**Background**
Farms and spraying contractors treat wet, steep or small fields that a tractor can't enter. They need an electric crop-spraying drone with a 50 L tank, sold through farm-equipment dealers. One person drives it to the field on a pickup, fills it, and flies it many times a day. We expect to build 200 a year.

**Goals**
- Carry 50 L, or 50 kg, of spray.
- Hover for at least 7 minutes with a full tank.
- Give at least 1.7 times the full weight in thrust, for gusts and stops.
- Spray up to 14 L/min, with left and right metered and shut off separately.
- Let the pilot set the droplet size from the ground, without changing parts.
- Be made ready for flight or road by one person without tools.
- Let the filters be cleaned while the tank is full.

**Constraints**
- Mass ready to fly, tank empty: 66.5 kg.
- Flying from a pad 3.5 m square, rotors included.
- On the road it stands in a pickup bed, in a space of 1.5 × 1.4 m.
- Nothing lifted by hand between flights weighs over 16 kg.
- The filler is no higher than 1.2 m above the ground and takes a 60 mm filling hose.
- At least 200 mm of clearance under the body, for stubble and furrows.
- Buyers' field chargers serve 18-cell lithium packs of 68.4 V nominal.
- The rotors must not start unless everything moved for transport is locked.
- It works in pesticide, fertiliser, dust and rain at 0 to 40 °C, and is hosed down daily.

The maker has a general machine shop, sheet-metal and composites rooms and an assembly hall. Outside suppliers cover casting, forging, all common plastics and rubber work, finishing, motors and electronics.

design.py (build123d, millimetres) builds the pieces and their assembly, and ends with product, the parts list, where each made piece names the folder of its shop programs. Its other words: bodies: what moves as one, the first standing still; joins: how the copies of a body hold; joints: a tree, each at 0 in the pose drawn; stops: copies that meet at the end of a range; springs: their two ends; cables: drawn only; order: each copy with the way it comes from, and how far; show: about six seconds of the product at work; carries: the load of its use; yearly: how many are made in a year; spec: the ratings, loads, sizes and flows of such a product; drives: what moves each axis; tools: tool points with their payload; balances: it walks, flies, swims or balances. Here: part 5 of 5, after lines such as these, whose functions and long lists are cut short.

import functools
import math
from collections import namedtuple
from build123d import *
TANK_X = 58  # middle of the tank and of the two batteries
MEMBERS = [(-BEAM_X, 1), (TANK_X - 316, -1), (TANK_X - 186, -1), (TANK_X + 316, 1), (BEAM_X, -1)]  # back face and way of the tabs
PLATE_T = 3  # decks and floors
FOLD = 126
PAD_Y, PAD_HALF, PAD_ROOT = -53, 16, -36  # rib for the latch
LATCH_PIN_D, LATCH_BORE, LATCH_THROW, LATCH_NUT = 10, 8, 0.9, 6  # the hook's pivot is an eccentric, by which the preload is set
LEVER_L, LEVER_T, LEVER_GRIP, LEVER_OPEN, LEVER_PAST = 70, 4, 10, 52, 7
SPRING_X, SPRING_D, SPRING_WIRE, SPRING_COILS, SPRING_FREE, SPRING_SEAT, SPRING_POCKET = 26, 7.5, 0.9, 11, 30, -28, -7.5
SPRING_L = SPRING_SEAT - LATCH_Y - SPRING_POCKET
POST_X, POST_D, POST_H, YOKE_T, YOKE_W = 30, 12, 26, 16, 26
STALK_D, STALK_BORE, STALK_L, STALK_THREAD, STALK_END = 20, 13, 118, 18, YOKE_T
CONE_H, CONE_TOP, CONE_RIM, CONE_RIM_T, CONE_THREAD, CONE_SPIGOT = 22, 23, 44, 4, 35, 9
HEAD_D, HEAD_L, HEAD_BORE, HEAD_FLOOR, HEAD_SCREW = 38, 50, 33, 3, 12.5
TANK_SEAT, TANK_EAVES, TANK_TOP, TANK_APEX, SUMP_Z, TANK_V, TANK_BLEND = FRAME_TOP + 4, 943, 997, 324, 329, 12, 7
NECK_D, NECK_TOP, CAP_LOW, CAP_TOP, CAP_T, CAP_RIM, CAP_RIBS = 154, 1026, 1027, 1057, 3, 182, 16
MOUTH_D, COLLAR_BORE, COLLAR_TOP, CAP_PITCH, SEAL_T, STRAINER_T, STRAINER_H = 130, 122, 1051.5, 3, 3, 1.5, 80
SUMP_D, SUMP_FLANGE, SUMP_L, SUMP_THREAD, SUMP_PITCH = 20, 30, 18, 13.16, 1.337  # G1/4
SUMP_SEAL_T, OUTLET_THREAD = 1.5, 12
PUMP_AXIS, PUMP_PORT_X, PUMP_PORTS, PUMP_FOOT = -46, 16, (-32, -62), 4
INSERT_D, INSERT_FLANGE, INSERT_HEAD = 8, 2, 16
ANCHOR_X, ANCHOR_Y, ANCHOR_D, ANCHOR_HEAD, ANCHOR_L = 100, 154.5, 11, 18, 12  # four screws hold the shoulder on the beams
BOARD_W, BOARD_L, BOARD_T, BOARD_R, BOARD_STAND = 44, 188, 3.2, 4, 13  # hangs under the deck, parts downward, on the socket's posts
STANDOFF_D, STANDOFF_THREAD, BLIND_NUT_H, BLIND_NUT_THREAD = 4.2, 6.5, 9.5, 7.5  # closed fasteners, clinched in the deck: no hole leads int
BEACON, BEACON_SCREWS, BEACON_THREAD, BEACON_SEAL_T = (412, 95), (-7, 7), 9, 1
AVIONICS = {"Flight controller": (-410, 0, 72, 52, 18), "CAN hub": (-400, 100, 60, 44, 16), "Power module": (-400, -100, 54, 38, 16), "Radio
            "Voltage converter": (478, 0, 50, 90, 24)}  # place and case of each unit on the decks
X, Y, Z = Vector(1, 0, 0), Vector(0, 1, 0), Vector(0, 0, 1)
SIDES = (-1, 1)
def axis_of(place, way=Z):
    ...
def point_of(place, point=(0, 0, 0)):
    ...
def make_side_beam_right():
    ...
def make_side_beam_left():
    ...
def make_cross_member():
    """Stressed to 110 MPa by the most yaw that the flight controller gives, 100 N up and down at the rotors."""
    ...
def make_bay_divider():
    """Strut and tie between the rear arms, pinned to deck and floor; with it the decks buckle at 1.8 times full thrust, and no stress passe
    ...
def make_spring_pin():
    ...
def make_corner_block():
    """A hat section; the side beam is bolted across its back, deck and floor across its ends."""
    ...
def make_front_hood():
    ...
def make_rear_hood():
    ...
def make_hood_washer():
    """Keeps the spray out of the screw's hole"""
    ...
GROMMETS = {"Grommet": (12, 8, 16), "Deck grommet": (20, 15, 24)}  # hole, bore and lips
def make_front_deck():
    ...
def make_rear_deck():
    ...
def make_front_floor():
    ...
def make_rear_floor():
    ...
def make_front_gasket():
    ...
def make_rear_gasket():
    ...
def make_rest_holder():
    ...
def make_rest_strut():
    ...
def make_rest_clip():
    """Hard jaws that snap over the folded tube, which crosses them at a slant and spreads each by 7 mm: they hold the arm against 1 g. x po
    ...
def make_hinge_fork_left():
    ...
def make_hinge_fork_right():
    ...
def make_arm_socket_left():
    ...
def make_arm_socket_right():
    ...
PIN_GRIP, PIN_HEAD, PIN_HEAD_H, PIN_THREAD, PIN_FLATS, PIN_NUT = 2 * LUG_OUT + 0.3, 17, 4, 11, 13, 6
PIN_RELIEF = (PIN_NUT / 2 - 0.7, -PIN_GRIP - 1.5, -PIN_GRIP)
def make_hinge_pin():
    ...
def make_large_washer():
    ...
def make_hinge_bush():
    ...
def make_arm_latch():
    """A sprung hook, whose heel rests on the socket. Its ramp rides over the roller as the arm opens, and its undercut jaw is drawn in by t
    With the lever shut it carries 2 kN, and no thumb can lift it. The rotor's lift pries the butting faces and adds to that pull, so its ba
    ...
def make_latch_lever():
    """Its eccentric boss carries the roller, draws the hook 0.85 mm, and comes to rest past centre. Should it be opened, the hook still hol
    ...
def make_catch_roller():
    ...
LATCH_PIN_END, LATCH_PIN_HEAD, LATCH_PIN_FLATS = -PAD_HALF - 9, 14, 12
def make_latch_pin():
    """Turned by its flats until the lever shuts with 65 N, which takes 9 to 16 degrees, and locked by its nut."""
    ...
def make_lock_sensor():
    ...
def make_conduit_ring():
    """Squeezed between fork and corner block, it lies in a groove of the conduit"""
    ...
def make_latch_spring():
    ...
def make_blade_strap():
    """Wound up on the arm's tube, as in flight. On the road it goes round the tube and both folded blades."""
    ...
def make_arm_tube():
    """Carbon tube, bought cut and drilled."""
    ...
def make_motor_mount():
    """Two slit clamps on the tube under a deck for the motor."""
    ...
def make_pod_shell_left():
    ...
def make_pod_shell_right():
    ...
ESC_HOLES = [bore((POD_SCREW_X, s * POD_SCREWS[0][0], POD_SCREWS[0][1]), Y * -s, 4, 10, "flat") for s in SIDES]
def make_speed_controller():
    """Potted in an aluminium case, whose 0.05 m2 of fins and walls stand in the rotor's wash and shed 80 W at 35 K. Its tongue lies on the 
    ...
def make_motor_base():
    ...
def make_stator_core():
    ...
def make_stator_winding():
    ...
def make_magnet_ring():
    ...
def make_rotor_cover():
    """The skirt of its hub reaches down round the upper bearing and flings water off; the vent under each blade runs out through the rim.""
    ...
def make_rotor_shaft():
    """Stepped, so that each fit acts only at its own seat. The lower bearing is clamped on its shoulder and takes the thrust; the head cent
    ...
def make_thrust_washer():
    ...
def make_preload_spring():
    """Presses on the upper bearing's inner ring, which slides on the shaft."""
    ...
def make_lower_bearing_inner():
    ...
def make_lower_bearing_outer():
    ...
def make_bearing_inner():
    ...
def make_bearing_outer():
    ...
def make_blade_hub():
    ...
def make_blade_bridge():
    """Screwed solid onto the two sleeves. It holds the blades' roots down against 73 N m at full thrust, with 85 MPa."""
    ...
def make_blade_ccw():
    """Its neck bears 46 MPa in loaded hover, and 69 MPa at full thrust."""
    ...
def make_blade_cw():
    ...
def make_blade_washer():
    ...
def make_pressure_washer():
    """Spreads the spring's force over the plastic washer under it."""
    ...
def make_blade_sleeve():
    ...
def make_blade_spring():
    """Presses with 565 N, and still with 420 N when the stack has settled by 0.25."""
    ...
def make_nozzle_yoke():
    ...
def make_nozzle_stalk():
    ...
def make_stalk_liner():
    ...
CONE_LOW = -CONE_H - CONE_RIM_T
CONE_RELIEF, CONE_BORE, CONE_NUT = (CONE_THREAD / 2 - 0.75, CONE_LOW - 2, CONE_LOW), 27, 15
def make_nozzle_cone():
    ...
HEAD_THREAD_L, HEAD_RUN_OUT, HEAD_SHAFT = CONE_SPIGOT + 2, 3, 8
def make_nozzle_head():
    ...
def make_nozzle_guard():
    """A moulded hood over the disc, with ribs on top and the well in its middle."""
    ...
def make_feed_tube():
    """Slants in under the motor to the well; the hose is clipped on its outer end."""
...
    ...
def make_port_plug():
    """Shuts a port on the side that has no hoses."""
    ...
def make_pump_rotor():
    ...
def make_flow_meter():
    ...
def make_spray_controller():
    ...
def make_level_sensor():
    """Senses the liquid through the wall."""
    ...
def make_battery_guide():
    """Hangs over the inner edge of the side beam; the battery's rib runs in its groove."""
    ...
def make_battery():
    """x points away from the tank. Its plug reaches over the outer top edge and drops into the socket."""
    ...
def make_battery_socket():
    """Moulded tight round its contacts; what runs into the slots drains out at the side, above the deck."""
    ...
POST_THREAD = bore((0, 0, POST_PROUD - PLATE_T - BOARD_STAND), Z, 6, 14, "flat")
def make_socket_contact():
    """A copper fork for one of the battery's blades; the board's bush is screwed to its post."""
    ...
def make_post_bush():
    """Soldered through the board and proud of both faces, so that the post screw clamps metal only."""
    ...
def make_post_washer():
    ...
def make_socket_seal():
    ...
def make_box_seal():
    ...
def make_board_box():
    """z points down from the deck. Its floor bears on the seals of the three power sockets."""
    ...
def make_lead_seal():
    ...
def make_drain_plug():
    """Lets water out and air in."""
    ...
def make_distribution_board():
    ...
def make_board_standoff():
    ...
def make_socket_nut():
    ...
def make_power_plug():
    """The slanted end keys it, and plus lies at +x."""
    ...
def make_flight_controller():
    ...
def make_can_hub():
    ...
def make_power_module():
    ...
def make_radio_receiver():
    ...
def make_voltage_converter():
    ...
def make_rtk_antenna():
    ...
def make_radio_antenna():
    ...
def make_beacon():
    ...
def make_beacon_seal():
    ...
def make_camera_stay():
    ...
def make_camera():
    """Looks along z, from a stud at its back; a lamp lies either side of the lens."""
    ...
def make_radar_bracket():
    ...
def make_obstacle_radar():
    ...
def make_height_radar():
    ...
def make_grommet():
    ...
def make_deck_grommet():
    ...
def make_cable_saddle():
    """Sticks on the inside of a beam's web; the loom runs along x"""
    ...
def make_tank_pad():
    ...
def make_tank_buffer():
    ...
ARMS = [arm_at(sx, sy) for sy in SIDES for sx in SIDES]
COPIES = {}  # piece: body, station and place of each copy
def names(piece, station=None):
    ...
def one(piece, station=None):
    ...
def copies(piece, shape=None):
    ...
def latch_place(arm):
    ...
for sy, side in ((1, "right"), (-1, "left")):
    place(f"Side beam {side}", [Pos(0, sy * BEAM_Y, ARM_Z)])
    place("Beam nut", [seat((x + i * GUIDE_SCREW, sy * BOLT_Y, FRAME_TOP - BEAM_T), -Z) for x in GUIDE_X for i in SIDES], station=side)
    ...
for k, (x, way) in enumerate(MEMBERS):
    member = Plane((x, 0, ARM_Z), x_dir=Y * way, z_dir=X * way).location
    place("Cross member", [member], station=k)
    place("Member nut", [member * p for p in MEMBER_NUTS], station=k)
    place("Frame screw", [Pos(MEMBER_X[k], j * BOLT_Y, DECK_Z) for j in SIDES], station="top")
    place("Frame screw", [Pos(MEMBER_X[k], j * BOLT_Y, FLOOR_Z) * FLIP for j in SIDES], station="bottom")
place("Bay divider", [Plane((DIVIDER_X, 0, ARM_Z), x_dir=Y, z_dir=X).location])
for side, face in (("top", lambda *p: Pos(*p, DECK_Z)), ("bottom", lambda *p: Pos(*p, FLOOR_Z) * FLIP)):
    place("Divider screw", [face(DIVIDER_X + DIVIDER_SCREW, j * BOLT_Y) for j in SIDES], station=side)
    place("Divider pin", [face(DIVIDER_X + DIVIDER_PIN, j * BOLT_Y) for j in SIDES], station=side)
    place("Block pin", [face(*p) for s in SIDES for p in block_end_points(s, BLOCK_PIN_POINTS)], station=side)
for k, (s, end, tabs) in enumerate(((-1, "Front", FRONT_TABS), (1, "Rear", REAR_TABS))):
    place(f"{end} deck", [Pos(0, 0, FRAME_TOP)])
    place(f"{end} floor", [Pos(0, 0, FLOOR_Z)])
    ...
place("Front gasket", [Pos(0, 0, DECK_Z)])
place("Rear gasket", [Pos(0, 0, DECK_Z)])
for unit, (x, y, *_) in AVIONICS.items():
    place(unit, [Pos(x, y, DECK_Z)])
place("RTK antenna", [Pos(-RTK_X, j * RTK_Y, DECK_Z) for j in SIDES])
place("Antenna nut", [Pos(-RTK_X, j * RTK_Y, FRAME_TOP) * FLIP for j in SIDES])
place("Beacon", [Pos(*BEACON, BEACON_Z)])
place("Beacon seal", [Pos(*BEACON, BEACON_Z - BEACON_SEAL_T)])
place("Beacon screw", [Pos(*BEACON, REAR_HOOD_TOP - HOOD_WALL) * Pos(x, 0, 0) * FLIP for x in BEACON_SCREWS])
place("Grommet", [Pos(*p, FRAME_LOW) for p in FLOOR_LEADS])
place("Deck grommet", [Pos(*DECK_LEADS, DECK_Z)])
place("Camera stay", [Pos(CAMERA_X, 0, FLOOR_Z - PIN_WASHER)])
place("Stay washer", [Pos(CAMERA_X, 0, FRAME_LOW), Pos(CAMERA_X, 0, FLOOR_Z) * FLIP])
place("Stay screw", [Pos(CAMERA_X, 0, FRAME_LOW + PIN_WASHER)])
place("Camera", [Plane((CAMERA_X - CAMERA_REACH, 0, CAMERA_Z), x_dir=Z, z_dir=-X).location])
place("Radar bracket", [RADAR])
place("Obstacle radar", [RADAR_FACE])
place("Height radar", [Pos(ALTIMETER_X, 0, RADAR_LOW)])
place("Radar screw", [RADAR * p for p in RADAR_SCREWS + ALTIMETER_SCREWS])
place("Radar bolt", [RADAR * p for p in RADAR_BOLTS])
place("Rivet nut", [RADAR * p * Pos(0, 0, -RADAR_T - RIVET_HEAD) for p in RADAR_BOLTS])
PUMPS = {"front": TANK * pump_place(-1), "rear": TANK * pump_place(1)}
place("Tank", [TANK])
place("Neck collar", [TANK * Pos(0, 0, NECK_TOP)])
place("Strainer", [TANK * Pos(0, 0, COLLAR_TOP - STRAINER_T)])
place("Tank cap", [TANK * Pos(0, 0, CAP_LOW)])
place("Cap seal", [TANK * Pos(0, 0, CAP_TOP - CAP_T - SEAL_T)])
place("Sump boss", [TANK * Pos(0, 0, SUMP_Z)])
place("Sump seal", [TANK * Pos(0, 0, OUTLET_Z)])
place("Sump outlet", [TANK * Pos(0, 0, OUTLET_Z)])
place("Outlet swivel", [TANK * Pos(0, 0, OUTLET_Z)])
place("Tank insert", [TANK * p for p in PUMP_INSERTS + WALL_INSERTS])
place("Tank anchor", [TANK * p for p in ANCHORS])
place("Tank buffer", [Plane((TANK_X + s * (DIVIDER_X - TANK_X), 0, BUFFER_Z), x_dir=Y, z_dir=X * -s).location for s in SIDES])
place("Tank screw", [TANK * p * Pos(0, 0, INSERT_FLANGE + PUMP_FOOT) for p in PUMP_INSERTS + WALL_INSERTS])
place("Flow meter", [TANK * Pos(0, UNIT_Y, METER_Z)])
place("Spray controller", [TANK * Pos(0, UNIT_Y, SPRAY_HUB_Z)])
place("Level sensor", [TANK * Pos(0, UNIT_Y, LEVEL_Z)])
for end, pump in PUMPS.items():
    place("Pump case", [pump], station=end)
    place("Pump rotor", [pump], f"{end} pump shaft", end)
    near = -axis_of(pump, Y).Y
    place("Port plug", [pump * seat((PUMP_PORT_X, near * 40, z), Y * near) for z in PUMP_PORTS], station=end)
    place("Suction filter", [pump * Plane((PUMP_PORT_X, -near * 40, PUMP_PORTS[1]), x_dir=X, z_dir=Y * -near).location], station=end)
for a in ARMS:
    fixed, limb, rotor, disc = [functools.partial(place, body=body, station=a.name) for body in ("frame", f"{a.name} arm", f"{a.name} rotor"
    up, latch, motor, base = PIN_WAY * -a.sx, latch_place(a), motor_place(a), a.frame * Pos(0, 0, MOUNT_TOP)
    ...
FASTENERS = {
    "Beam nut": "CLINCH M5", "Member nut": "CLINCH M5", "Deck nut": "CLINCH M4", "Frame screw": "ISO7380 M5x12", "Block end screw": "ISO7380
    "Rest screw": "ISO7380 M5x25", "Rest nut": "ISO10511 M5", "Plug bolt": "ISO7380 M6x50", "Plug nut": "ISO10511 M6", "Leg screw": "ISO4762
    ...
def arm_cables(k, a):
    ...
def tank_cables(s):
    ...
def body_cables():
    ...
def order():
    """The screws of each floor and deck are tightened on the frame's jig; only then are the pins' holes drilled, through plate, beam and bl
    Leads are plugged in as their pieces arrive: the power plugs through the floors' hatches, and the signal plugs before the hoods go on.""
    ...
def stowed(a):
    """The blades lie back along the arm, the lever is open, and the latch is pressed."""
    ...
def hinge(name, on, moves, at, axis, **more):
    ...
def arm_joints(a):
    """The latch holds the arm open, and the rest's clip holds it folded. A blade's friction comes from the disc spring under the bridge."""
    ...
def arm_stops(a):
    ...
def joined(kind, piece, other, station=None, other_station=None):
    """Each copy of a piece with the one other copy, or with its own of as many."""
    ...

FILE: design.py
def joins():
    out = [*joined("glue", "Rest clip", "Rest strut"), *joined("weld", "Tank insert", "Tank"), *joined("weld", "Sump boss", "Tank"), *joined("weld", "Neck collar", "Tank"), *joined("rests", "Strainer", "Neck collar"),
           *joined("snap", "Grommet", "Front floor"), *joined("snap", "Deck grommet", "Rear deck"), *joined("glue", "Beacon seal", "Beacon"), *joined("weld", "Tank anchor", "Tank"),
           ["Tank buffer-1", one("Cross member", 2), "glue"], ["Tank buffer-2", "Bay divider-1", "glue"], *joined("press", "Divider pin", "Bay divider"),
           *[[pin, min(zip(names("Corner block"), COPIES["Corner block"]), key=lambda corner: (corner[1][2].position - p.position).length)[0], "press"] for pin, (*_, p) in zip(names("Block pin"), COPIES["Block pin"])],
           *joined("crimp", "Rivet nut", "Cross brace", None, "Front"), *joined("glue", "Front gasket", "Front deck"), *joined("glue", "Rear gasket", "Rear deck"),
           *[[f"{unit}-1", "Rear deck-1" if x > 0 else "Front deck-1", "glue"] for unit, (x, *_) in AVIONICS.items()]]  # on self-adhesive damping pads
    for pin in ("Divider pin", "Block pin"):
        out += [[copy, f"{'Rear' if p.position.X > 0 else 'Front'} {'deck' if side == 'top' else 'floor'}-1", "press"] for copy, (_, side, p) in zip(names(pin), COPIES[pin])]
    for end in PUMPS:
        out += joined("press", "Port plug", "Pump case", end) + joined("press", "Suction filter", "Pump case", end)  # held by the port's collet and O-ring
    for side in ("left", "right"):
        out += joined("press", "Beam nut", f"Side beam {side}", side, "") + joined("glue", "Tank pad", f"Side beam {side}", side, "") + joined("press", "Foot sleeve", "Skid loop", side)
        out += joined("glue", "Cable saddle", f"Side beam {side}", side, "")
    for k in range(len(MEMBERS)):
        out += joined("press", "Member nut", "Cross member", k)
    for end in ("Front", "Rear"):
        out += [join for piece in ("Deck nut", "Socket nut", "Board standoff") for join in joined("press", piece, f"{end} deck", end, "")]
        out += joined("solder", "Power plug", "Distribution board", end) + joined("solder", "Post bush", "Distribution board", end) + joined("press", "Drain plug", "Board box", end)
        out += joined("glue", "Socket seal", f"{end} deck", end, "") + joined("glue", "Box seal", f"{end} deck", end, "") + joined("press", "Lead seal", "Board box", end)
        out += [[one("Battery", end), guide, "snap"] for guide in names("Battery guide", end)]
    for a in ARMS:
        socket = f"Arm socket {a.side}"
        for kind, piece, other in (("press", "Catch pin", f"Hinge fork {a.side}"), ("glue", "Lock sensor", f"Hinge fork {a.side}"), ("glue", "Conduit ring", f"Hinge fork {a.side}"),
                                   ("press", "Hinge bush", socket), ("clamp", socket, "Arm tube"), ("clamp", "Motor mount", "Arm tube"), ("glue", "Blade strap", "Arm tube"),
                                   ("press", "Stator core", "Motor base"), ("press", "Bearing outer", "Motor base"), ("press", "Lower bearing outer", "Motor base"),
                                   ("press", "Lower bearing inner", "Rotor shaft"), ("press", "Rotor shaft", "Rotor cover"), ("press", "Stalk liner", "Nozzle stalk"), ("press", "Feed tube", "Nozzle guard")):
            out += joined(kind, piece, other, a.name)
    return out


def bodies():
    out = {"frame": []}
    for piece, places in COPIES.items():
        for k, (body, _, _) in enumerate(places):
            out.setdefault(body, []).append(f"{piece}-{k + 1}")
    return out


def thread(male, d, pitch, start, end):
    return {"male": male, "d": d, "pitch": pitch, "from": list(start), "to": list(end)}


def made(piece, material, finish, *threads):
    return {piece: {"folder": piece.lower().replace(" ", "_"), "material": material, "finish": finish, **({"threads": list(threads)} if threads else {})}}


def bought(piece, name, material, finish, grams, *threads):
    return {piece: {"bought": name, "material": material, "finish": finish, "grams": grams, **({"threads": list(threads)} if threads else {})}}


ALLOY, SHEET, ANODISED, DARK, LIGHT = "aluminium 6061-T6", "aluminium 5052-H32", "black anodised", "#2b2b2c plastic", "#b4b4b4 plastic"
MOTOR = "frameless brushless outrunner motor 13630, 45 rpm/V, 72 V, 108 A rated, 200 A peak"
NOZZLE_MOTOR = "sealed brushless motor 3236 with CAN driver, 72 V 250 W, 15000 rpm, M4 shaft end with flat"
PUMP = "self-priming diaphragm pump with brushless motor 24 V 100 W, 8 L/min, 3.5 bar, runs dry"
SWIVEL = "swivel Y hose fitting G1/4 to 2 x 12 mm"
BLADE_SOCKET = "sealed blade battery connector 100 V, 250 A, 400 A for 30 s, with four data contacts"
PROPELLER = "folding propeller blade 56 x 20 inch, carbon-filled nylon"

PIECES = {piece: entry for entries in [
    *[made(piece, ALLOY, ANODISED) for piece in ("Side beam left", "Side beam right", "Corner block", "Rest holder", "Hinge fork left", "Hinge fork right", "Arm socket left", "Arm socket right", "Motor mount", "Motor base",
                                                "Rotor cover", "Skid loop", "Leg plug", "Cross brace", "Camera stay", "Front floor", "Rear floor", "Bay divider", "Brace gusset", "Leg sleeve", "Brace sleeve")],
    *[made(piece, SHEET, ANODISED) for piece in ("Cross member", "Front deck", "Rear deck", "Radar bracket")],
    *[made(piece, "aluminium 7075-T6", ANODISED) for piece in ("Arm latch", "Latch lever", "Blade hub", "Blade bridge")],
    *[made(piece, "rubber EPDM", "black rubber") for piece in ("Foot sleeve", "Tank pad", "Cap seal", "Conduit ring", "Tank buffer")],
    made("Rest clip", "rubber", "black rubber"),  # polyurethane of 95 Shore A
    *[made(piece, "stainless steel 304", "stainless steel") for piece in ("Feed tube", "Pressure washer")],
    *[made(piece, "foam", "black rubber") for piece in ("Front gasket", "Rear gasket", "Socket seal", "Box seal")],
    made("Board box", "PC-ABS V0", "black plastic"),
    *[made(piece, "stainless steel 303", "stainless steel") for piece in ("Rotor shaft", "Thrust washer", "Blade sleeve")],
    *[made(piece, "ASA", DARK) for piece in ("Pod shell left", "Pod shell right")],
    *[made(piece, "ASA", LIGHT) for piece in ("Front hood", "Rear hood")],
    *[made(piece, "acetal (POM)", DARK) for piece in ("Battery guide", "Nozzle guard", "Spray disc", "Disc cup")],
    made("Rest strut", SHEET, "#5a5a5a anodised"), made("Latch spring", "stainless steel 304", "stainless steel"), made("Distribution board", "FR4", "green"), made("Post bush", "brass C360", "tin-plated brass"),
    made("Hinge pin", "stainless steel 420", "stainless steel", thread(True, PIN_NUT, 1, (0, 0, PIN_RELIEF[1]), (0, 0, -PIN_GRIP - PIN_THREAD))),
    made("Latch pin", "stainless steel 303", "stainless steel", thread(True, LATCH_NUT, 1, (0, 0, -PAD_HALF), (0, 0, LATCH_PIN_END))),
    made("Nozzle yoke", ALLOY, ANODISED, thread(False, STALK_THREAD, 1, (0, 0, 0), (0, 0, YOKE_T))),
    made("Nozzle stalk", ALLOY, ANODISED, thread(True, STALK_THREAD, 1, (0, 0, 2), (0, 0, STALK_END)), thread(True, STALK_THREAD, 1, (0, 0, -STALK_L - 2), (0, 0, -STALK_L - STALK_END))),
    made("Nozzle cone", ALLOY, ANODISED, thread(False, STALK_THREAD, 1, (0, 0, 0), (0, 0, -CONE_NUT)), thread(True, CONE_THREAD, 1, (0, 0, CONE_LOW - 2), (0, 0, CONE_LOW - CONE_SPIGOT))),
    made("Nozzle head", ALLOY, ANODISED, thread(False, CONE_THREAD, 1, (0, 0, 0), (0, 0, -HEAD_THREAD_L))),
    *[made(piece, "HDPE", "#939394 plastic") for piece in ("Tank", "Neck collar")],
    bought("Tank cap", "vented screw lid for sprayer tanks, 154 mm", "PP", DARK, 110, thread(False, NECK_D, CAP_PITCH, (0, 0, 0), (0, 0, CAP_H - CAP_T))),
    made("Sump boss", "HDPE", DARK, thread(False, SUMP_THREAD, SUMP_PITCH, (0, 0, -SUMP_L), (0, 0, 0))),
    bought("Arm tube", "carbon tube 50 x 46 x 753, glass outer ply at the ends, drilled", "carbon fibre and epoxy", "#555556 plastic", 345),
    bought("Blade strap", "hook-and-loop strap with buckle, 25 x 900 x 1.5", "nylon", "black plastic", 18),
    bought("Hinge bush", "flanged composite bush 10 x 12 x 12, flange 18", "mild steel strip with sintered bronze and PTFE lining", "tin-plated steel", 4.17),
    bought("Catch roller", "plain bush 14 x 18 x 14, solid hard-drawn bronze CuSn8, greased", "phosphor bronze", "bronze", 12.4),
    bought("Lock sensor", "inductive proximity switch 4 x 15, 12 V, 1.5 mm on all metals, IP67", "stainless steel", "stainless steel", 2),
    bought("Stalk liner", "flanged plain bush 12 x 14 x 9, flange 20, plastic", "filled pa6 with solid lubricant", "dark grey plastic", 0.77),
    bought("Stator core", MOTOR, "electrical steel on an aluminium spider", "steel", 924), bought("Stator winding", MOTOR, "varnished copper", "copper", 590), bought("Magnet ring", MOTOR, "steel and neodymium magnets", "#2b2b2c paint", 635),
    *[bought(f"{piece} {part}", f"sealed ball bearing {name}", "bearing steel 100Cr6", "steel", grams)
      for piece, name in (("Bearing", "6003-2RS C4, 17 x 35 x 10"), ("Lower bearing", "6201-2RS C4, 12 x 32 x 10")) for part, grams in (("inner", 17), ("outer", 21))],
    bought("Preload spring", "wave spring 17.5 x 22.5, 80 N at 2 mm, 4 mm free", "stainless spring steel 301", "stainless steel", 1),
    bought("Speed controller", "potted FOC speed controller 72 V, 120 A rated, 200 A peak, limited to 175 A from the supply, CAN, with fused 7 A outlet and second CAN port", "aluminium", ANODISED, 410, *[thread(False, 4, 0.7, h.at, h.at + h.way * h.depth) for h in ESC_HOLES]),
    bought("Blade ccw", PROPELLER + ", counter-clockwise", "carbon-filled nylon", "#48484a plastic", 325), bought("Blade cw", PROPELLER + ", clockwise", "carbon-filled nylon", "#48484a plastic", 325),
    *[bought(piece, "plastic thrust washer 12.2 x 38 x 1", "acetal", "black plastic", 1.4) for piece in ("Lower blade washer", "Upper blade washer")],
    bought("Blade spring", "disc spring DIN 2093 C, 25 x 12.2 x 0.7, 1.6 mm free, 600 N", "stainless spring steel 301", "stainless steel", 2.05),
    bought("Nozzle motor case", NOZZLE_MOTOR, "aluminium", ANODISED, 88, *[thread(False, 3, 0.5, (s * HEAD_SCREW, 0, 0), (s * HEAD_SCREW, 0, 6.5)) for s in SIDES]),
    bought("Nozzle motor rotor", NOZZLE_MOTOR, "stainless steel", "stainless steel", 32, thread(True, DISC_SHAFT, 0.7, (0, 0, DISC_BELOW + DISC_WELL_H + 1.5), (0, 0, DISC_BELOW + DISC_SHAFT_END))),
    bought("Pump case", PUMP, "glass-filled PP", DARK, 450), bought("Pump rotor", PUMP, "stainless steel", "stainless steel", 110),
    bought("Suction filter", "in-line suction strainer 50 mesh with shut-off cock, 12 mm stem and hose tail", "PP", DARK, 40),
    bought("Flow meter", "two-channel flow meter 24 V, 2 x 10 L/min, with four outlet check valves 0.15 bar", "acetal", DARK, 130), bought("Spray controller", "spray controller 24 V 10 A, CAN", "aluminium", ANODISED, 90),
    bought("Port plug", "push-in blanking plug 12 mm", "acetal", DARK, 1.3), bought("Sump seal", "EPDM sealing ring G1/4, 13.2 x 18 x 1.5", "rubber EPDM", "black rubber", 0.2),
    bought("Level sensor", "non-contact capacitive level sensor 24 V", "PP", DARK, 15), bought("Strainer", "filler strainer basket 120 mm", "PP", "white plastic", 50),
    bought("Sump outlet", SWIVEL, "acetal", DARK, 5, thread(True, SUMP_THREAD, SUMP_PITCH, (0, 0, 0), (0, 0, OUTLET_THREAD))), bought("Outlet swivel", SWIVEL, "acetal", DARK, 8),
    bought("Tank insert", "spin-weld tank boss, closed, with M4 brass insert", "HDPE", "#939394 plastic", 2, thread(False, 4, 0.7, (0, 0, INSERT_FLANGE), (0, 0, -8.5))),
    bought("Battery", "smart lithium battery 18S 68.4 V 30 Ah, 240 A, 360 A for 10 s, with protection, thermistor, switch, precharge, CAN and latch", "lithium cells in a PC case", "#5a5848 plastic", 13750),
    bought("Battery socket", BLADE_SOCKET, "nylon", "black plastic", 70), bought("Socket contact", BLADE_SOCKET, "copper", "brass", 90, thread(False, 6, 1, POST_THREAD.at, POST_THREAD.at + Z * POST_THREAD.depth)),
    bought("Power plug", "keyed two-pole 10 mm bullet plug and board socket, IP67, 180 A, 400 A peak", "gold-plated brass in nylon", "black plastic", 52),
    bought("Lead seal", "push-in rubber seal for two leads, 14 mm hole", "rubber EPDM", "black rubber", 1.1),
    *[bought(piece, "slotted spring pin ISO 8752 5 x 16, heavy duty, 17.54 kN", "stainless spring steel 301", "stainless steel", 1.5) for piece in ("Divider pin", "Block pin")],
    bought("Radio antenna", "2.4 GHz dipole antenna, M12 stud", "ABS", DARK, 16, thread(True, 12, 1.75, (0, 0, 0), (0, 0, -12))),
    bought("Tank anchor", "spin-weld tank boss, closed, with M6 brass insert", "HDPE", "#939394 plastic", 6, thread(False, 6, 1, (0, 0, ANCHOR_H), (0, 0, -ANCHOR_L))),
    bought("Board standoff", "self-clinching standoff M3 x 16, blind, stainless", "stainless steel", "stainless steel", 1.5, thread(False, 3, 0.5, (0, 0, BOARD_STAND), (0, 0, BOARD_STAND - STANDOFF_THREAD))),
    bought("Socket nut", "self-clinching blind nut M4, stainless", "stainless steel", "stainless steel", 1.8, thread(False, 4, 0.7, (0, 0, -0.9), (0, 0, BLIND_NUT_THREAD))),
    bought("Post washer", "conical spring washer DIN 6796 for M6, 6.4 x 14 x 1.5, 2 mm free", "stainless spring steel 301", "stainless steel", 1.4),
    bought("Drain plug", "push-in rubber breather and drain valve for an 8 mm hole", "rubber EPDM", "black rubber", 0.5),
    bought("Cable saddle", "self-adhesive cable saddle 22 mm", "PA66", "black plastic", 1.5),
    bought("Flight controller", "agricultural flight controller with IMU, compass and RTK receiver, 5 V 5 W", "aluminium", ANODISED, 90), bought("CAN hub", "CAN and throttle hub with four switch inputs, 12 V", "ABS", "black plastic", 45),
    bought("Power module", "power module 72 V to 5 V 3 A and 12 V 3 A", "aluminium", ANODISED, 45), bought("Radio receiver", "2.4 GHz control and video receiver, 12 V 5 W", "aluminium", ANODISED, 70),
    bought("Voltage converter", "potted converter 72 V to 24 V 15 A", "aluminium", "aluminium", 210),
    bought("RTK antenna", "helical RTK antenna, M12 stud", "ABS", DARK, 35, thread(True, 12, 1.75, (0, 0, 0), (0, 0, -12))),
    bought("Beacon", "LED beacon 24 V 2 W", "PC", "#48484a plastic", 18, *[thread(False, 4, 0.7, (x, 0, 0), (x, 0, BEACON_THREAD)) for x in BEACON_SCREWS]),
    bought("Camera", "FPV camera with two lamps and coaxial video output, 12 V 6 W", "aluminium", ANODISED, 80, thread(True, 5, 0.8, (0, 0, 0), (0, 0, -7))),
    bought("Obstacle radar", "24 GHz obstacle radar, 12 V 2 W", "PC", DARK, 130, *[thread(False, 4, 0.7, (0, s * 35, 0), (0, s * 35, 8)) for s in SIDES]),
    bought("Height radar", "24 GHz height radar, 12 V 2 W", "PC", DARK, 80, *[thread(False, 4, 0.7, (-4, s * 22, 0), (-4, s * 22, -8)) for s in SIDES]),
    bought("Hood washer", "EPDM sealing washer 4 x 9 x 1", "rubber EPDM", "black rubber", 0.06),
    bought("Beacon seal", "self-adhesive EPDM ring 20 x 26 x 1", "rubber EPDM", "black rubber", 0.25),
    *[bought(piece, "large washer ISO 7093 M6, 6.4 x 18 x 1.6", "stainless steel", "stainless steel", 2.8) for piece in ("Pin washer", "Stay washer")],
    bought("Rivet nut", "blind rivet nut M5, flat head, sheet 0.5-3, steel", "zinc steel", "zinc steel", 1.96, thread(False, 5, 0.8, (0, 0, -6.5), (0, 0, -12))),
    {piece: {"bought": f"rubber grommet for a {hole} mm hole, {hole} x {inside}, {PLATE_T} mm panel", "material": "rubber", "finish": "black rubber", "grams": grams, "flexible": True}
     for (piece, (hole, inside, _)), grams in zip(GROMMETS.items(), (0.8, 1.5))},
    {piece: {"bought": name, "finish": "stainless steel"} for piece, name in FASTENERS.items()}] for piece, entry in entries.items()}


if __name__ == "__main__":
    assembly = Compound(children=[
        *copies("Side beam right", make_side_beam_right()),  # Side beam right
        *copies("Tank pad", make_tank_pad()),  # Tank pad
        *copies("Skid loop", make_skid_loop()),  # Skid loop
        *copies("Foot sleeve", make_foot_sleeve()),  # Foot sleeve
        *copies("Cable saddle", make_cable_saddle()),  # Cable saddle
        *copies("Leg plug", make_leg_plug()),  # Leg plug
        *copies("Leg sleeve", make_leg_sleeve()),  # Leg sleeve
        *copies("Brace sleeve", make_brace_sleeve()),  # Brace sleeve
        *copies("Corner block", make_corner_block()),  # Corner block
        *copies("Rest holder", make_rest_holder()),  # Rest holder
        *copies("Rest strut", make_rest_strut()),  # Rest strut
        *copies("Rest clip", make_rest_clip()),  # Rest clip
        *copies("Side beam left", make_side_beam_left()),  # Side beam left
        *copies("Cross member", make_cross_member()),  # Cross member
        *copies("Bay divider", make_bay_divider()),  # Bay divider
        *copies("Divider pin", make_spring_pin()),  # Divider pin
        *copies("Block pin", make_spring_pin()),  # Block pin
        *copies("Front deck", make_front_deck()),  # Front deck
        *copies("Front floor", make_front_floor()),  # Front floor
        *copies("Front hood", make_front_hood()),  # Front hood
        *copies("Hood washer", make_hood_washer()),  # Hood washer
        *copies("Cross brace", make_cross_brace()),  # Cross brace
        *copies("Brace gusset", make_brace_gusset()),  # Brace gusset
        *copies("Board standoff", make_board_standoff()),  # Board standoff
        *copies("Distribution board", make_distribution_board()),  # Distribution board
        *copies("Power plug", make_power_plug()),  # Power plug
        *copies("Board box", make_board_box()),  # Board box
        *copies("Box seal", make_box_seal()),  # Box seal
        *copies("Lead seal", make_lead_seal()),  # Lead seal
        *copies("Drain plug", make_drain_plug()),  # Drain plug
        *copies("Post bush", make_post_bush()),  # Post bush
        *copies("Post washer", make_post_washer()),  # Post washer
        *copies("Socket nut", make_socket_nut()),  # Socket nut
        *copies("Socket seal", make_socket_seal()),  # Socket seal
        *copies("Battery guide", make_battery_guide()),  # Battery guide
        *copies("Battery socket", make_battery_socket()),  # Battery socket
        *copies("Socket contact", make_socket_contact()),  # Socket contact
        *copies("Battery", make_battery()),  # Battery
        *copies("Rear deck", make_rear_deck()),  # Rear deck
        *copies("Rear floor", make_rear_floor()),  # Rear floor
        *copies("Rear hood", make_rear_hood()),  # Rear hood
        *copies("Front gasket", make_front_gasket()),  # Front gasket
        *copies("Rear gasket", make_rear_gasket()),  # Rear gasket
        *copies("Flight controller", make_flight_controller()),  # Flight controller
        *copies("CAN hub", make_can_hub()),  # CAN hub
        *copies("Power module", make_power_module()),  # Power module
        *copies("Radio receiver", make_radio_receiver()),  # Radio receiver
        *copies("Voltage converter", make_voltage_converter()),  # Voltage converter
        *copies("RTK antenna", make_rtk_antenna()),  # RTK antenna
        *copies("Radio antenna", make_radio_antenna()),  # Radio antenna
        *copies("Beacon", make_beacon()),  # Beacon
        *copies("Beacon seal", make_beacon_seal()),  # Beacon seal
        *copies("Grommet", make_grommet()),  # Grommet
        *copies("Deck grommet", make_deck_grommet()),  # Deck grommet
        *copies("Camera stay", make_camera_stay()),  # Camera stay
        *copies("Stay washer", make_large_washer()),  # Stay washer
        *copies("Camera", make_camera()),  # Camera
        *copies("Radar bracket", make_radar_bracket()),  # Radar bracket
        *copies("Obstacle radar", make_obstacle_radar()),  # Obstacle radar
        *copies("Height radar", make_height_radar()),  # Height radar
        *copies("Rivet nut", make_rivet_nut()),  # Rivet nut
        *copies("Tank", make_tank()),  # Tank
        *copies("Neck collar", make_neck_collar()),  # Neck collar
        *copies("Strainer", make_strainer()),  # Strainer
        *copies("Tank cap", make_tank_cap()),  # Tank cap
        *copies("Cap seal", make_cap_seal()),  # Cap seal
        *copies("Sump boss", make_sump_boss()),  # Sump boss
        *copies("Sump seal", make_sump_seal()),  # Sump seal
        *copies("Sump outlet", make_sump_outlet()),  # Sump outlet
        *copies("Outlet swivel", make_outlet_swivel()),  # Outlet swivel
        *copies("Suction filter", make_suction_filter()),  # Suction filter
        *copies("Tank insert", make_tank_insert()),  # Tank insert
        *copies("Tank anchor", make_tank_anchor()),  # Tank anchor
        *copies("Tank buffer", make_tank_buffer()),  # Tank buffer
        *copies("Flow meter", make_flow_meter()),  # Flow meter
        *copies("Spray controller", make_spray_controller()),  # Spray controller
        *copies("Level sensor", make_level_sensor()),  # Level sensor
        *copies("Pump case", make_pump_case()),  # Pump case
        *copies("Pump rotor", make_pump_rotor()),  # Pump rotor
        *copies("Port plug", make_port_plug()),  # Port plug
        *copies("Hinge fork left", make_hinge_fork_left()),  # Hinge fork left
        *copies("Hinge pin", make_hinge_pin()),  # Hinge pin
        *copies("Pin washer", make_large_washer()),  # Pin washer
        *copies("Arm socket left", make_arm_socket_left()),  # Arm socket left
        *copies("Hinge bush", make_hinge_bush()),  # Hinge bush
        *copies("Latch spring", make_latch_spring()),  # Latch spring
        *copies("Arm latch", make_arm_latch()),  # Arm latch
        *copies("Latch pin", make_latch_pin()),  # Latch pin
        *copies("Latch lever", make_latch_lever()),  # Latch lever
        *copies("Catch roller", make_catch_roller()),  # Catch roller
        *copies("Lock sensor", make_lock_sensor()),  # Lock sensor
        *copies("Conduit ring", make_conduit_ring()),  # Conduit ring
        *copies("Arm tube", make_arm_tube()),  # Arm tube
        *copies("Blade strap", make_blade_strap()),  # Blade strap
        *copies("Motor mount", make_motor_mount()),  # Motor mount
        *copies("Speed controller", make_speed_controller()),  # Speed controller
        *copies("Pod shell left", make_pod_shell_left()),  # Pod shell left
        *copies("Pod shell right", make_pod_shell_right()),  # Pod shell right
        *copies("Motor base", make_motor_base()),  # Motor base
        *copies("Stator core", make_stator_core()),  # Stator core
        *copies("Stator winding", make_stator_winding()),  # Stator winding
        *copies("Bearing outer", make_bearing_outer()),  # Bearing outer
        *copies("Bearing inner", make_bearing_inner()),  # Bearing inner
        *copies("Lower bearing outer", make_lower_bearing_outer()),  # Lower bearing outer
        *copies("Lower bearing inner", make_lower_bearing_inner()),  # Lower bearing inner
        *copies("Preload spring", make_preload_spring()),  # Preload spring
        *copies("Rotor cover", make_rotor_cover()),  # Rotor cover
        *copies("Magnet ring", make_magnet_ring()),  # Magnet ring
        *copies("Rotor shaft", make_rotor_shaft()),  # Rotor shaft
        *copies("Thrust washer", make_thrust_washer()),  # Thrust washer
        *copies("Blade hub", make_blade_hub()),  # Blade hub
        *copies("Blade bridge", make_blade_bridge()),  # Blade bridge
        *copies("Blade cw", make_blade_cw()),  # Blade cw
        *copies("Lower blade washer", make_blade_washer()),  # Lower blade washer
        *copies("Upper blade washer", make_blade_washer()),  # Upper blade washer
        *copies("Pressure washer", make_pressure_washer()),  # Pressure washer
        *copies("Blade spring", make_blade_spring()),  # Blade spring
        *copies("Blade sleeve", make_blade_sleeve()),  # Blade sleeve
        *copies("Nozzle yoke", make_nozzle_yoke()),  # Nozzle yoke
        *copies("Nozzle stalk", make_nozzle_stalk()),  # Nozzle stalk
        *copies("Nozzle cone", make_nozzle_cone()),  # Nozzle cone
        *copies("Nozzle head", make_nozzle_head()),  # Nozzle head
        *copies("Nozzle guard", make_nozzle_guard()),  # Nozzle guard
        *copies("Feed tube", make_feed_tube()),  # Feed tube
        *copies("Nozzle motor case", make_nozzle_motor_case()),  # Nozzle motor case
        *copies("Nozzle motor rotor", make_nozzle_motor_rotor()),  # Nozzle motor rotor
        *copies("Spray disc", make_spray_disc()),  # Spray disc
        *copies("Disc cup", make_disc_cup()),  # Disc cup
        *copies("Stalk liner", make_stalk_liner()),  # Stalk liner
        *copies("Blade ccw", make_blade_ccw()),  # Blade ccw
        *copies("Hinge fork right", make_hinge_fork_right()),  # Hinge fork right
        *copies("Arm socket right", make_arm_socket_right()),  # Arm socket right
        *copies("Beam nut"),  # Beam nut
        *copies("Plug bolt"),  # Plug bolt
        *copies("Plug nut"),  # Plug nut
        *copies("Leg screw"),  # Leg screw
        *copies("Brace bolt"),  # Brace bolt
        *copies("Brace nut"),  # Brace nut
        *copies("Leg washer"),  # Leg washer
        *copies("Gusset leg bolt"),  # Gusset leg bolt
        *copies("Gusset brace bolt"),  # Gusset brace bolt
        *copies("Gusset nut"),  # Gusset nut
        *copies("Divider screw"),  # Divider screw
        *copies("Anchor screw"),  # Anchor screw
        *copies("Post screw"),  # Post screw
        *copies("Box screw"),  # Box screw
        *copies("Block screw"),  # Block screw
        *copies("Block nut"),  # Block nut
        *copies("Rest screw"),  # Rest screw
        *copies("Rest nut"),  # Rest nut
        *copies("Member nut"),  # Member nut
        *copies("Frame screw"),  # Frame screw
        *copies("Deck nut"),  # Deck nut
        *copies("Hood screw"),  # Hood screw
        *copies("Block end screw"),  # Block end screw
        *copies("Board screw"),  # Board screw
        *copies("Guide screw"),  # Guide screw
        *copies("Socket screw"),  # Socket screw
        *copies("Antenna nut"),  # Antenna nut
        *copies("Aerial nut"),  # Aerial nut
        *copies("Beacon screw"),  # Beacon screw
        *copies("Stay screw"),  # Stay screw
        *copies("Radar screw"),  # Radar screw
        *copies("Radar bolt"),  # Radar bolt
        *copies("Tank screw"),  # Tank screw
        *copies("Fork screw"),  # Fork screw
        *copies("Pin nut"),  # Pin nut
        *copies("Catch pin"),  # Catch pin
        *copies("Latch nut"),  # Latch nut
        *copies("Socket clamp screw"),  # Socket clamp screw
        *copies("Dog screw"),  # Dog screw
        *copies("Mount dog screw"),  # Mount dog screw
        *copies("Mount clamp screw"),  # Mount clamp screw
        *copies("Controller screw"),  # Controller screw
        *copies("Pod screw"),  # Pod screw
        *copies("Motor screw"),  # Motor screw
        *copies("Ring screw"),  # Ring screw
        *copies("Thrust screw"),  # Thrust screw
        *copies("Hub screw"),  # Hub screw
        *copies("Blade bolt"),  # Blade bolt
        *copies("Yoke screw"),  # Yoke screw
        *copies("Nozzle screw"),  # Nozzle screw
        *copies("Disc nut"),  # Disc nut
    ])


def turning(rotor, pump=0, disc=0):
    return {**{f"{a.name} rotor": rotor for a in ARMS}, **{f"{a.name} disc": disc for a in ARMS}, **{f"{end} pump": pump for end in PUMPS}}


product = {
    "name": "50 L twin-battery spraying quadrotor",
    "yearly": 200,
    "pieces": PIECES,
    "bodies": bodies(),
    "joins": joins(),
    "joints": [*[joint for a in ARMS for joint in arm_joints(a)],
               *[hinge(f"{end} pump", "frame", f"{end} pump shaft", point_of(pump, (50, 0, PUMP_AXIS)), axis_of(pump, X)) for end, pump in PUMPS.items()]],
    "stops": [stop for a in ARMS for stop in arm_stops(a)],
    "springs": [{"copy": one("Latch spring", a.name), "from": [f"{a.name} latch", list(point_of(latch_place(a), (SPRING_X, SPRING_POCKET, 0)))],
                 "to": [f"{a.name} arm", list(point_of(latch_place(a), (SPRING_X, SPRING_POCKET + SPRING_L, 0)))]} for a in ARMS],
    # Direct drives. A 45 rpm/V motor gives 0.21 N m an ampere; a rear rotor takes 20 to 21.7 N m in hover with a full tank, and 39 N m at full thrust.
    # A disc takes 0.1 N m to fling 4 L/min at 10,000 rpm, and 0.15 N m at 15,000.
    "drives": [*[{"joint": f"{a.name} rotor", "by": [one("Stator core", a.name), one("Magnet ring", a.name)], "rated": 22.7, "peak": 42, "speed": 2600 * 6} for a in ARMS],
               *[{"joint": f"{a.name} disc", "by": [one("Nozzle motor case", a.name), one("Nozzle motor rotor", a.name)], "rated": 0.16, "peak": 0.3, "speed": 15000 * 6} for a in ARMS],
               *[{"joint": f"{end} pump", "by": [one("Pump case", end), one("Pump rotor", end)], "rated": 0.25, "peak": 0.4, "speed": 3000 * 6} for end in PUMPS]],
    "tools": [{"on": "Tank-1", "at": [TANK_X, 0, 700], "payload_kg": 50}],
    "balances": True,
    "carries": [{"on": ["Tank-1"], "newtons": 490}],
    # 68.4 V: each battery > its socket > two posts and bushes > its distribution board, 125 A in hover and 350 A at full thrust. Pack (360 A), socket (400 A) and board bear that for the 10 s that the
    #   flight controller allows it; it then holds each pack to 240 A, and less if one reports heat or a low cell. Two 8 AWG tie leads join the boards. A pack closes its own switch, through
    #   its precharge, only when CAN says that the other is in its socket and within 1 V, so no empty socket is live and no pack charges the other.
    #   Each board > plug > two 8 AWG leads through the conduit and tube > speed controller (60 A in hover, limited to 175 A) > three phase leads > rotor motor.
    #   As on all such aircraft these have no fuse, which could only drop a rotor; the packs' protection clears a short.
    #   Each speed controller's fused outlet > power lead down the stalk > nozzle motor (4 A); its second CAN port > CAN lead > that motor's driver, by which the spray controller starts it and sets its speed.
    # 24 V 15 A: rear board's fused outlet > voltage converter > beacon, and spray controller > both pumps (4.2 A each), flow meter and level sensor.
    # 5 V and 12 V, 3 A each: front board's fused outlet > power module > 5 V to the flight controller and both RTK antennas; 12 V to the receiver, and to the CAN hub.
    #   Flight controller > CAN hub > throttle and CAN lead to each speed controller, CAN to the spray controller and to each socket's data contacts, CAN and 12 V to the camera and the two radars.
    #   Each lock sensor > CAN hub; the rotors don't start unless all four hooks are home. Camera > coaxial video lead > receiver > a coaxial lead to each radio antenna.
    # No brakes, encoders or stop button: the transmitter's motor stop and the batteries' own switches cut the drives.
    # Liquid: sump > swivel Y > cock and filter > pump > flow meter channel > check valves > hoses through the arms > nozzle guards > discs. The front pump feeds both left nozzles
    #   and the rear pump both right ones, so that each side is metered and shut off by itself.
    "cables": [*[c for k, a in enumerate(ARMS) for c in arm_cables(k, a)], *[c for s in SIDES for c in tank_cables(s)], *body_cables()],
    "order": order(),
    "show": [{"move": turning(360), "seconds": 1.2}, {"move": turning(2880, 2160, 3600), "seconds": 3, "steady": True}, {"move": turning(3240, 2160, 3600), "seconds": 1},
             {"move": {f"{a.name} lever": LEVER_OPEN for a in ARMS}, "seconds": 0.4},
             {"move": {joint: 3240 + value if "rotor" in joint else value for a in ARMS for joint, value in stowed(a).items()}, "seconds": 1},
             {"move": {f"{a.name} fold": FOLD for a in ARMS if a.sx > 0}, "seconds": 1}, {"move": {f"{a.name} fold": FOLD for a in ARMS if a.sx < 0}, "seconds": 1}],
    "spec": {"grams": 66500, "volts": 68.4,  # empty, with both batteries
             "loads": [{"on": "Rotor cover-1", "newtons": 590, "way": [0, 0, 1]}],  # full thrust
             "flows": [{"of": "water", "bar": 0.1, "in": [TANK_X, 0, TANK_TOP - 100], "out": list(SUMP_TEE + way * (OUTLET_TAIL - 2)), "bore": 6} for way in OUTLET_WAYS]},
}
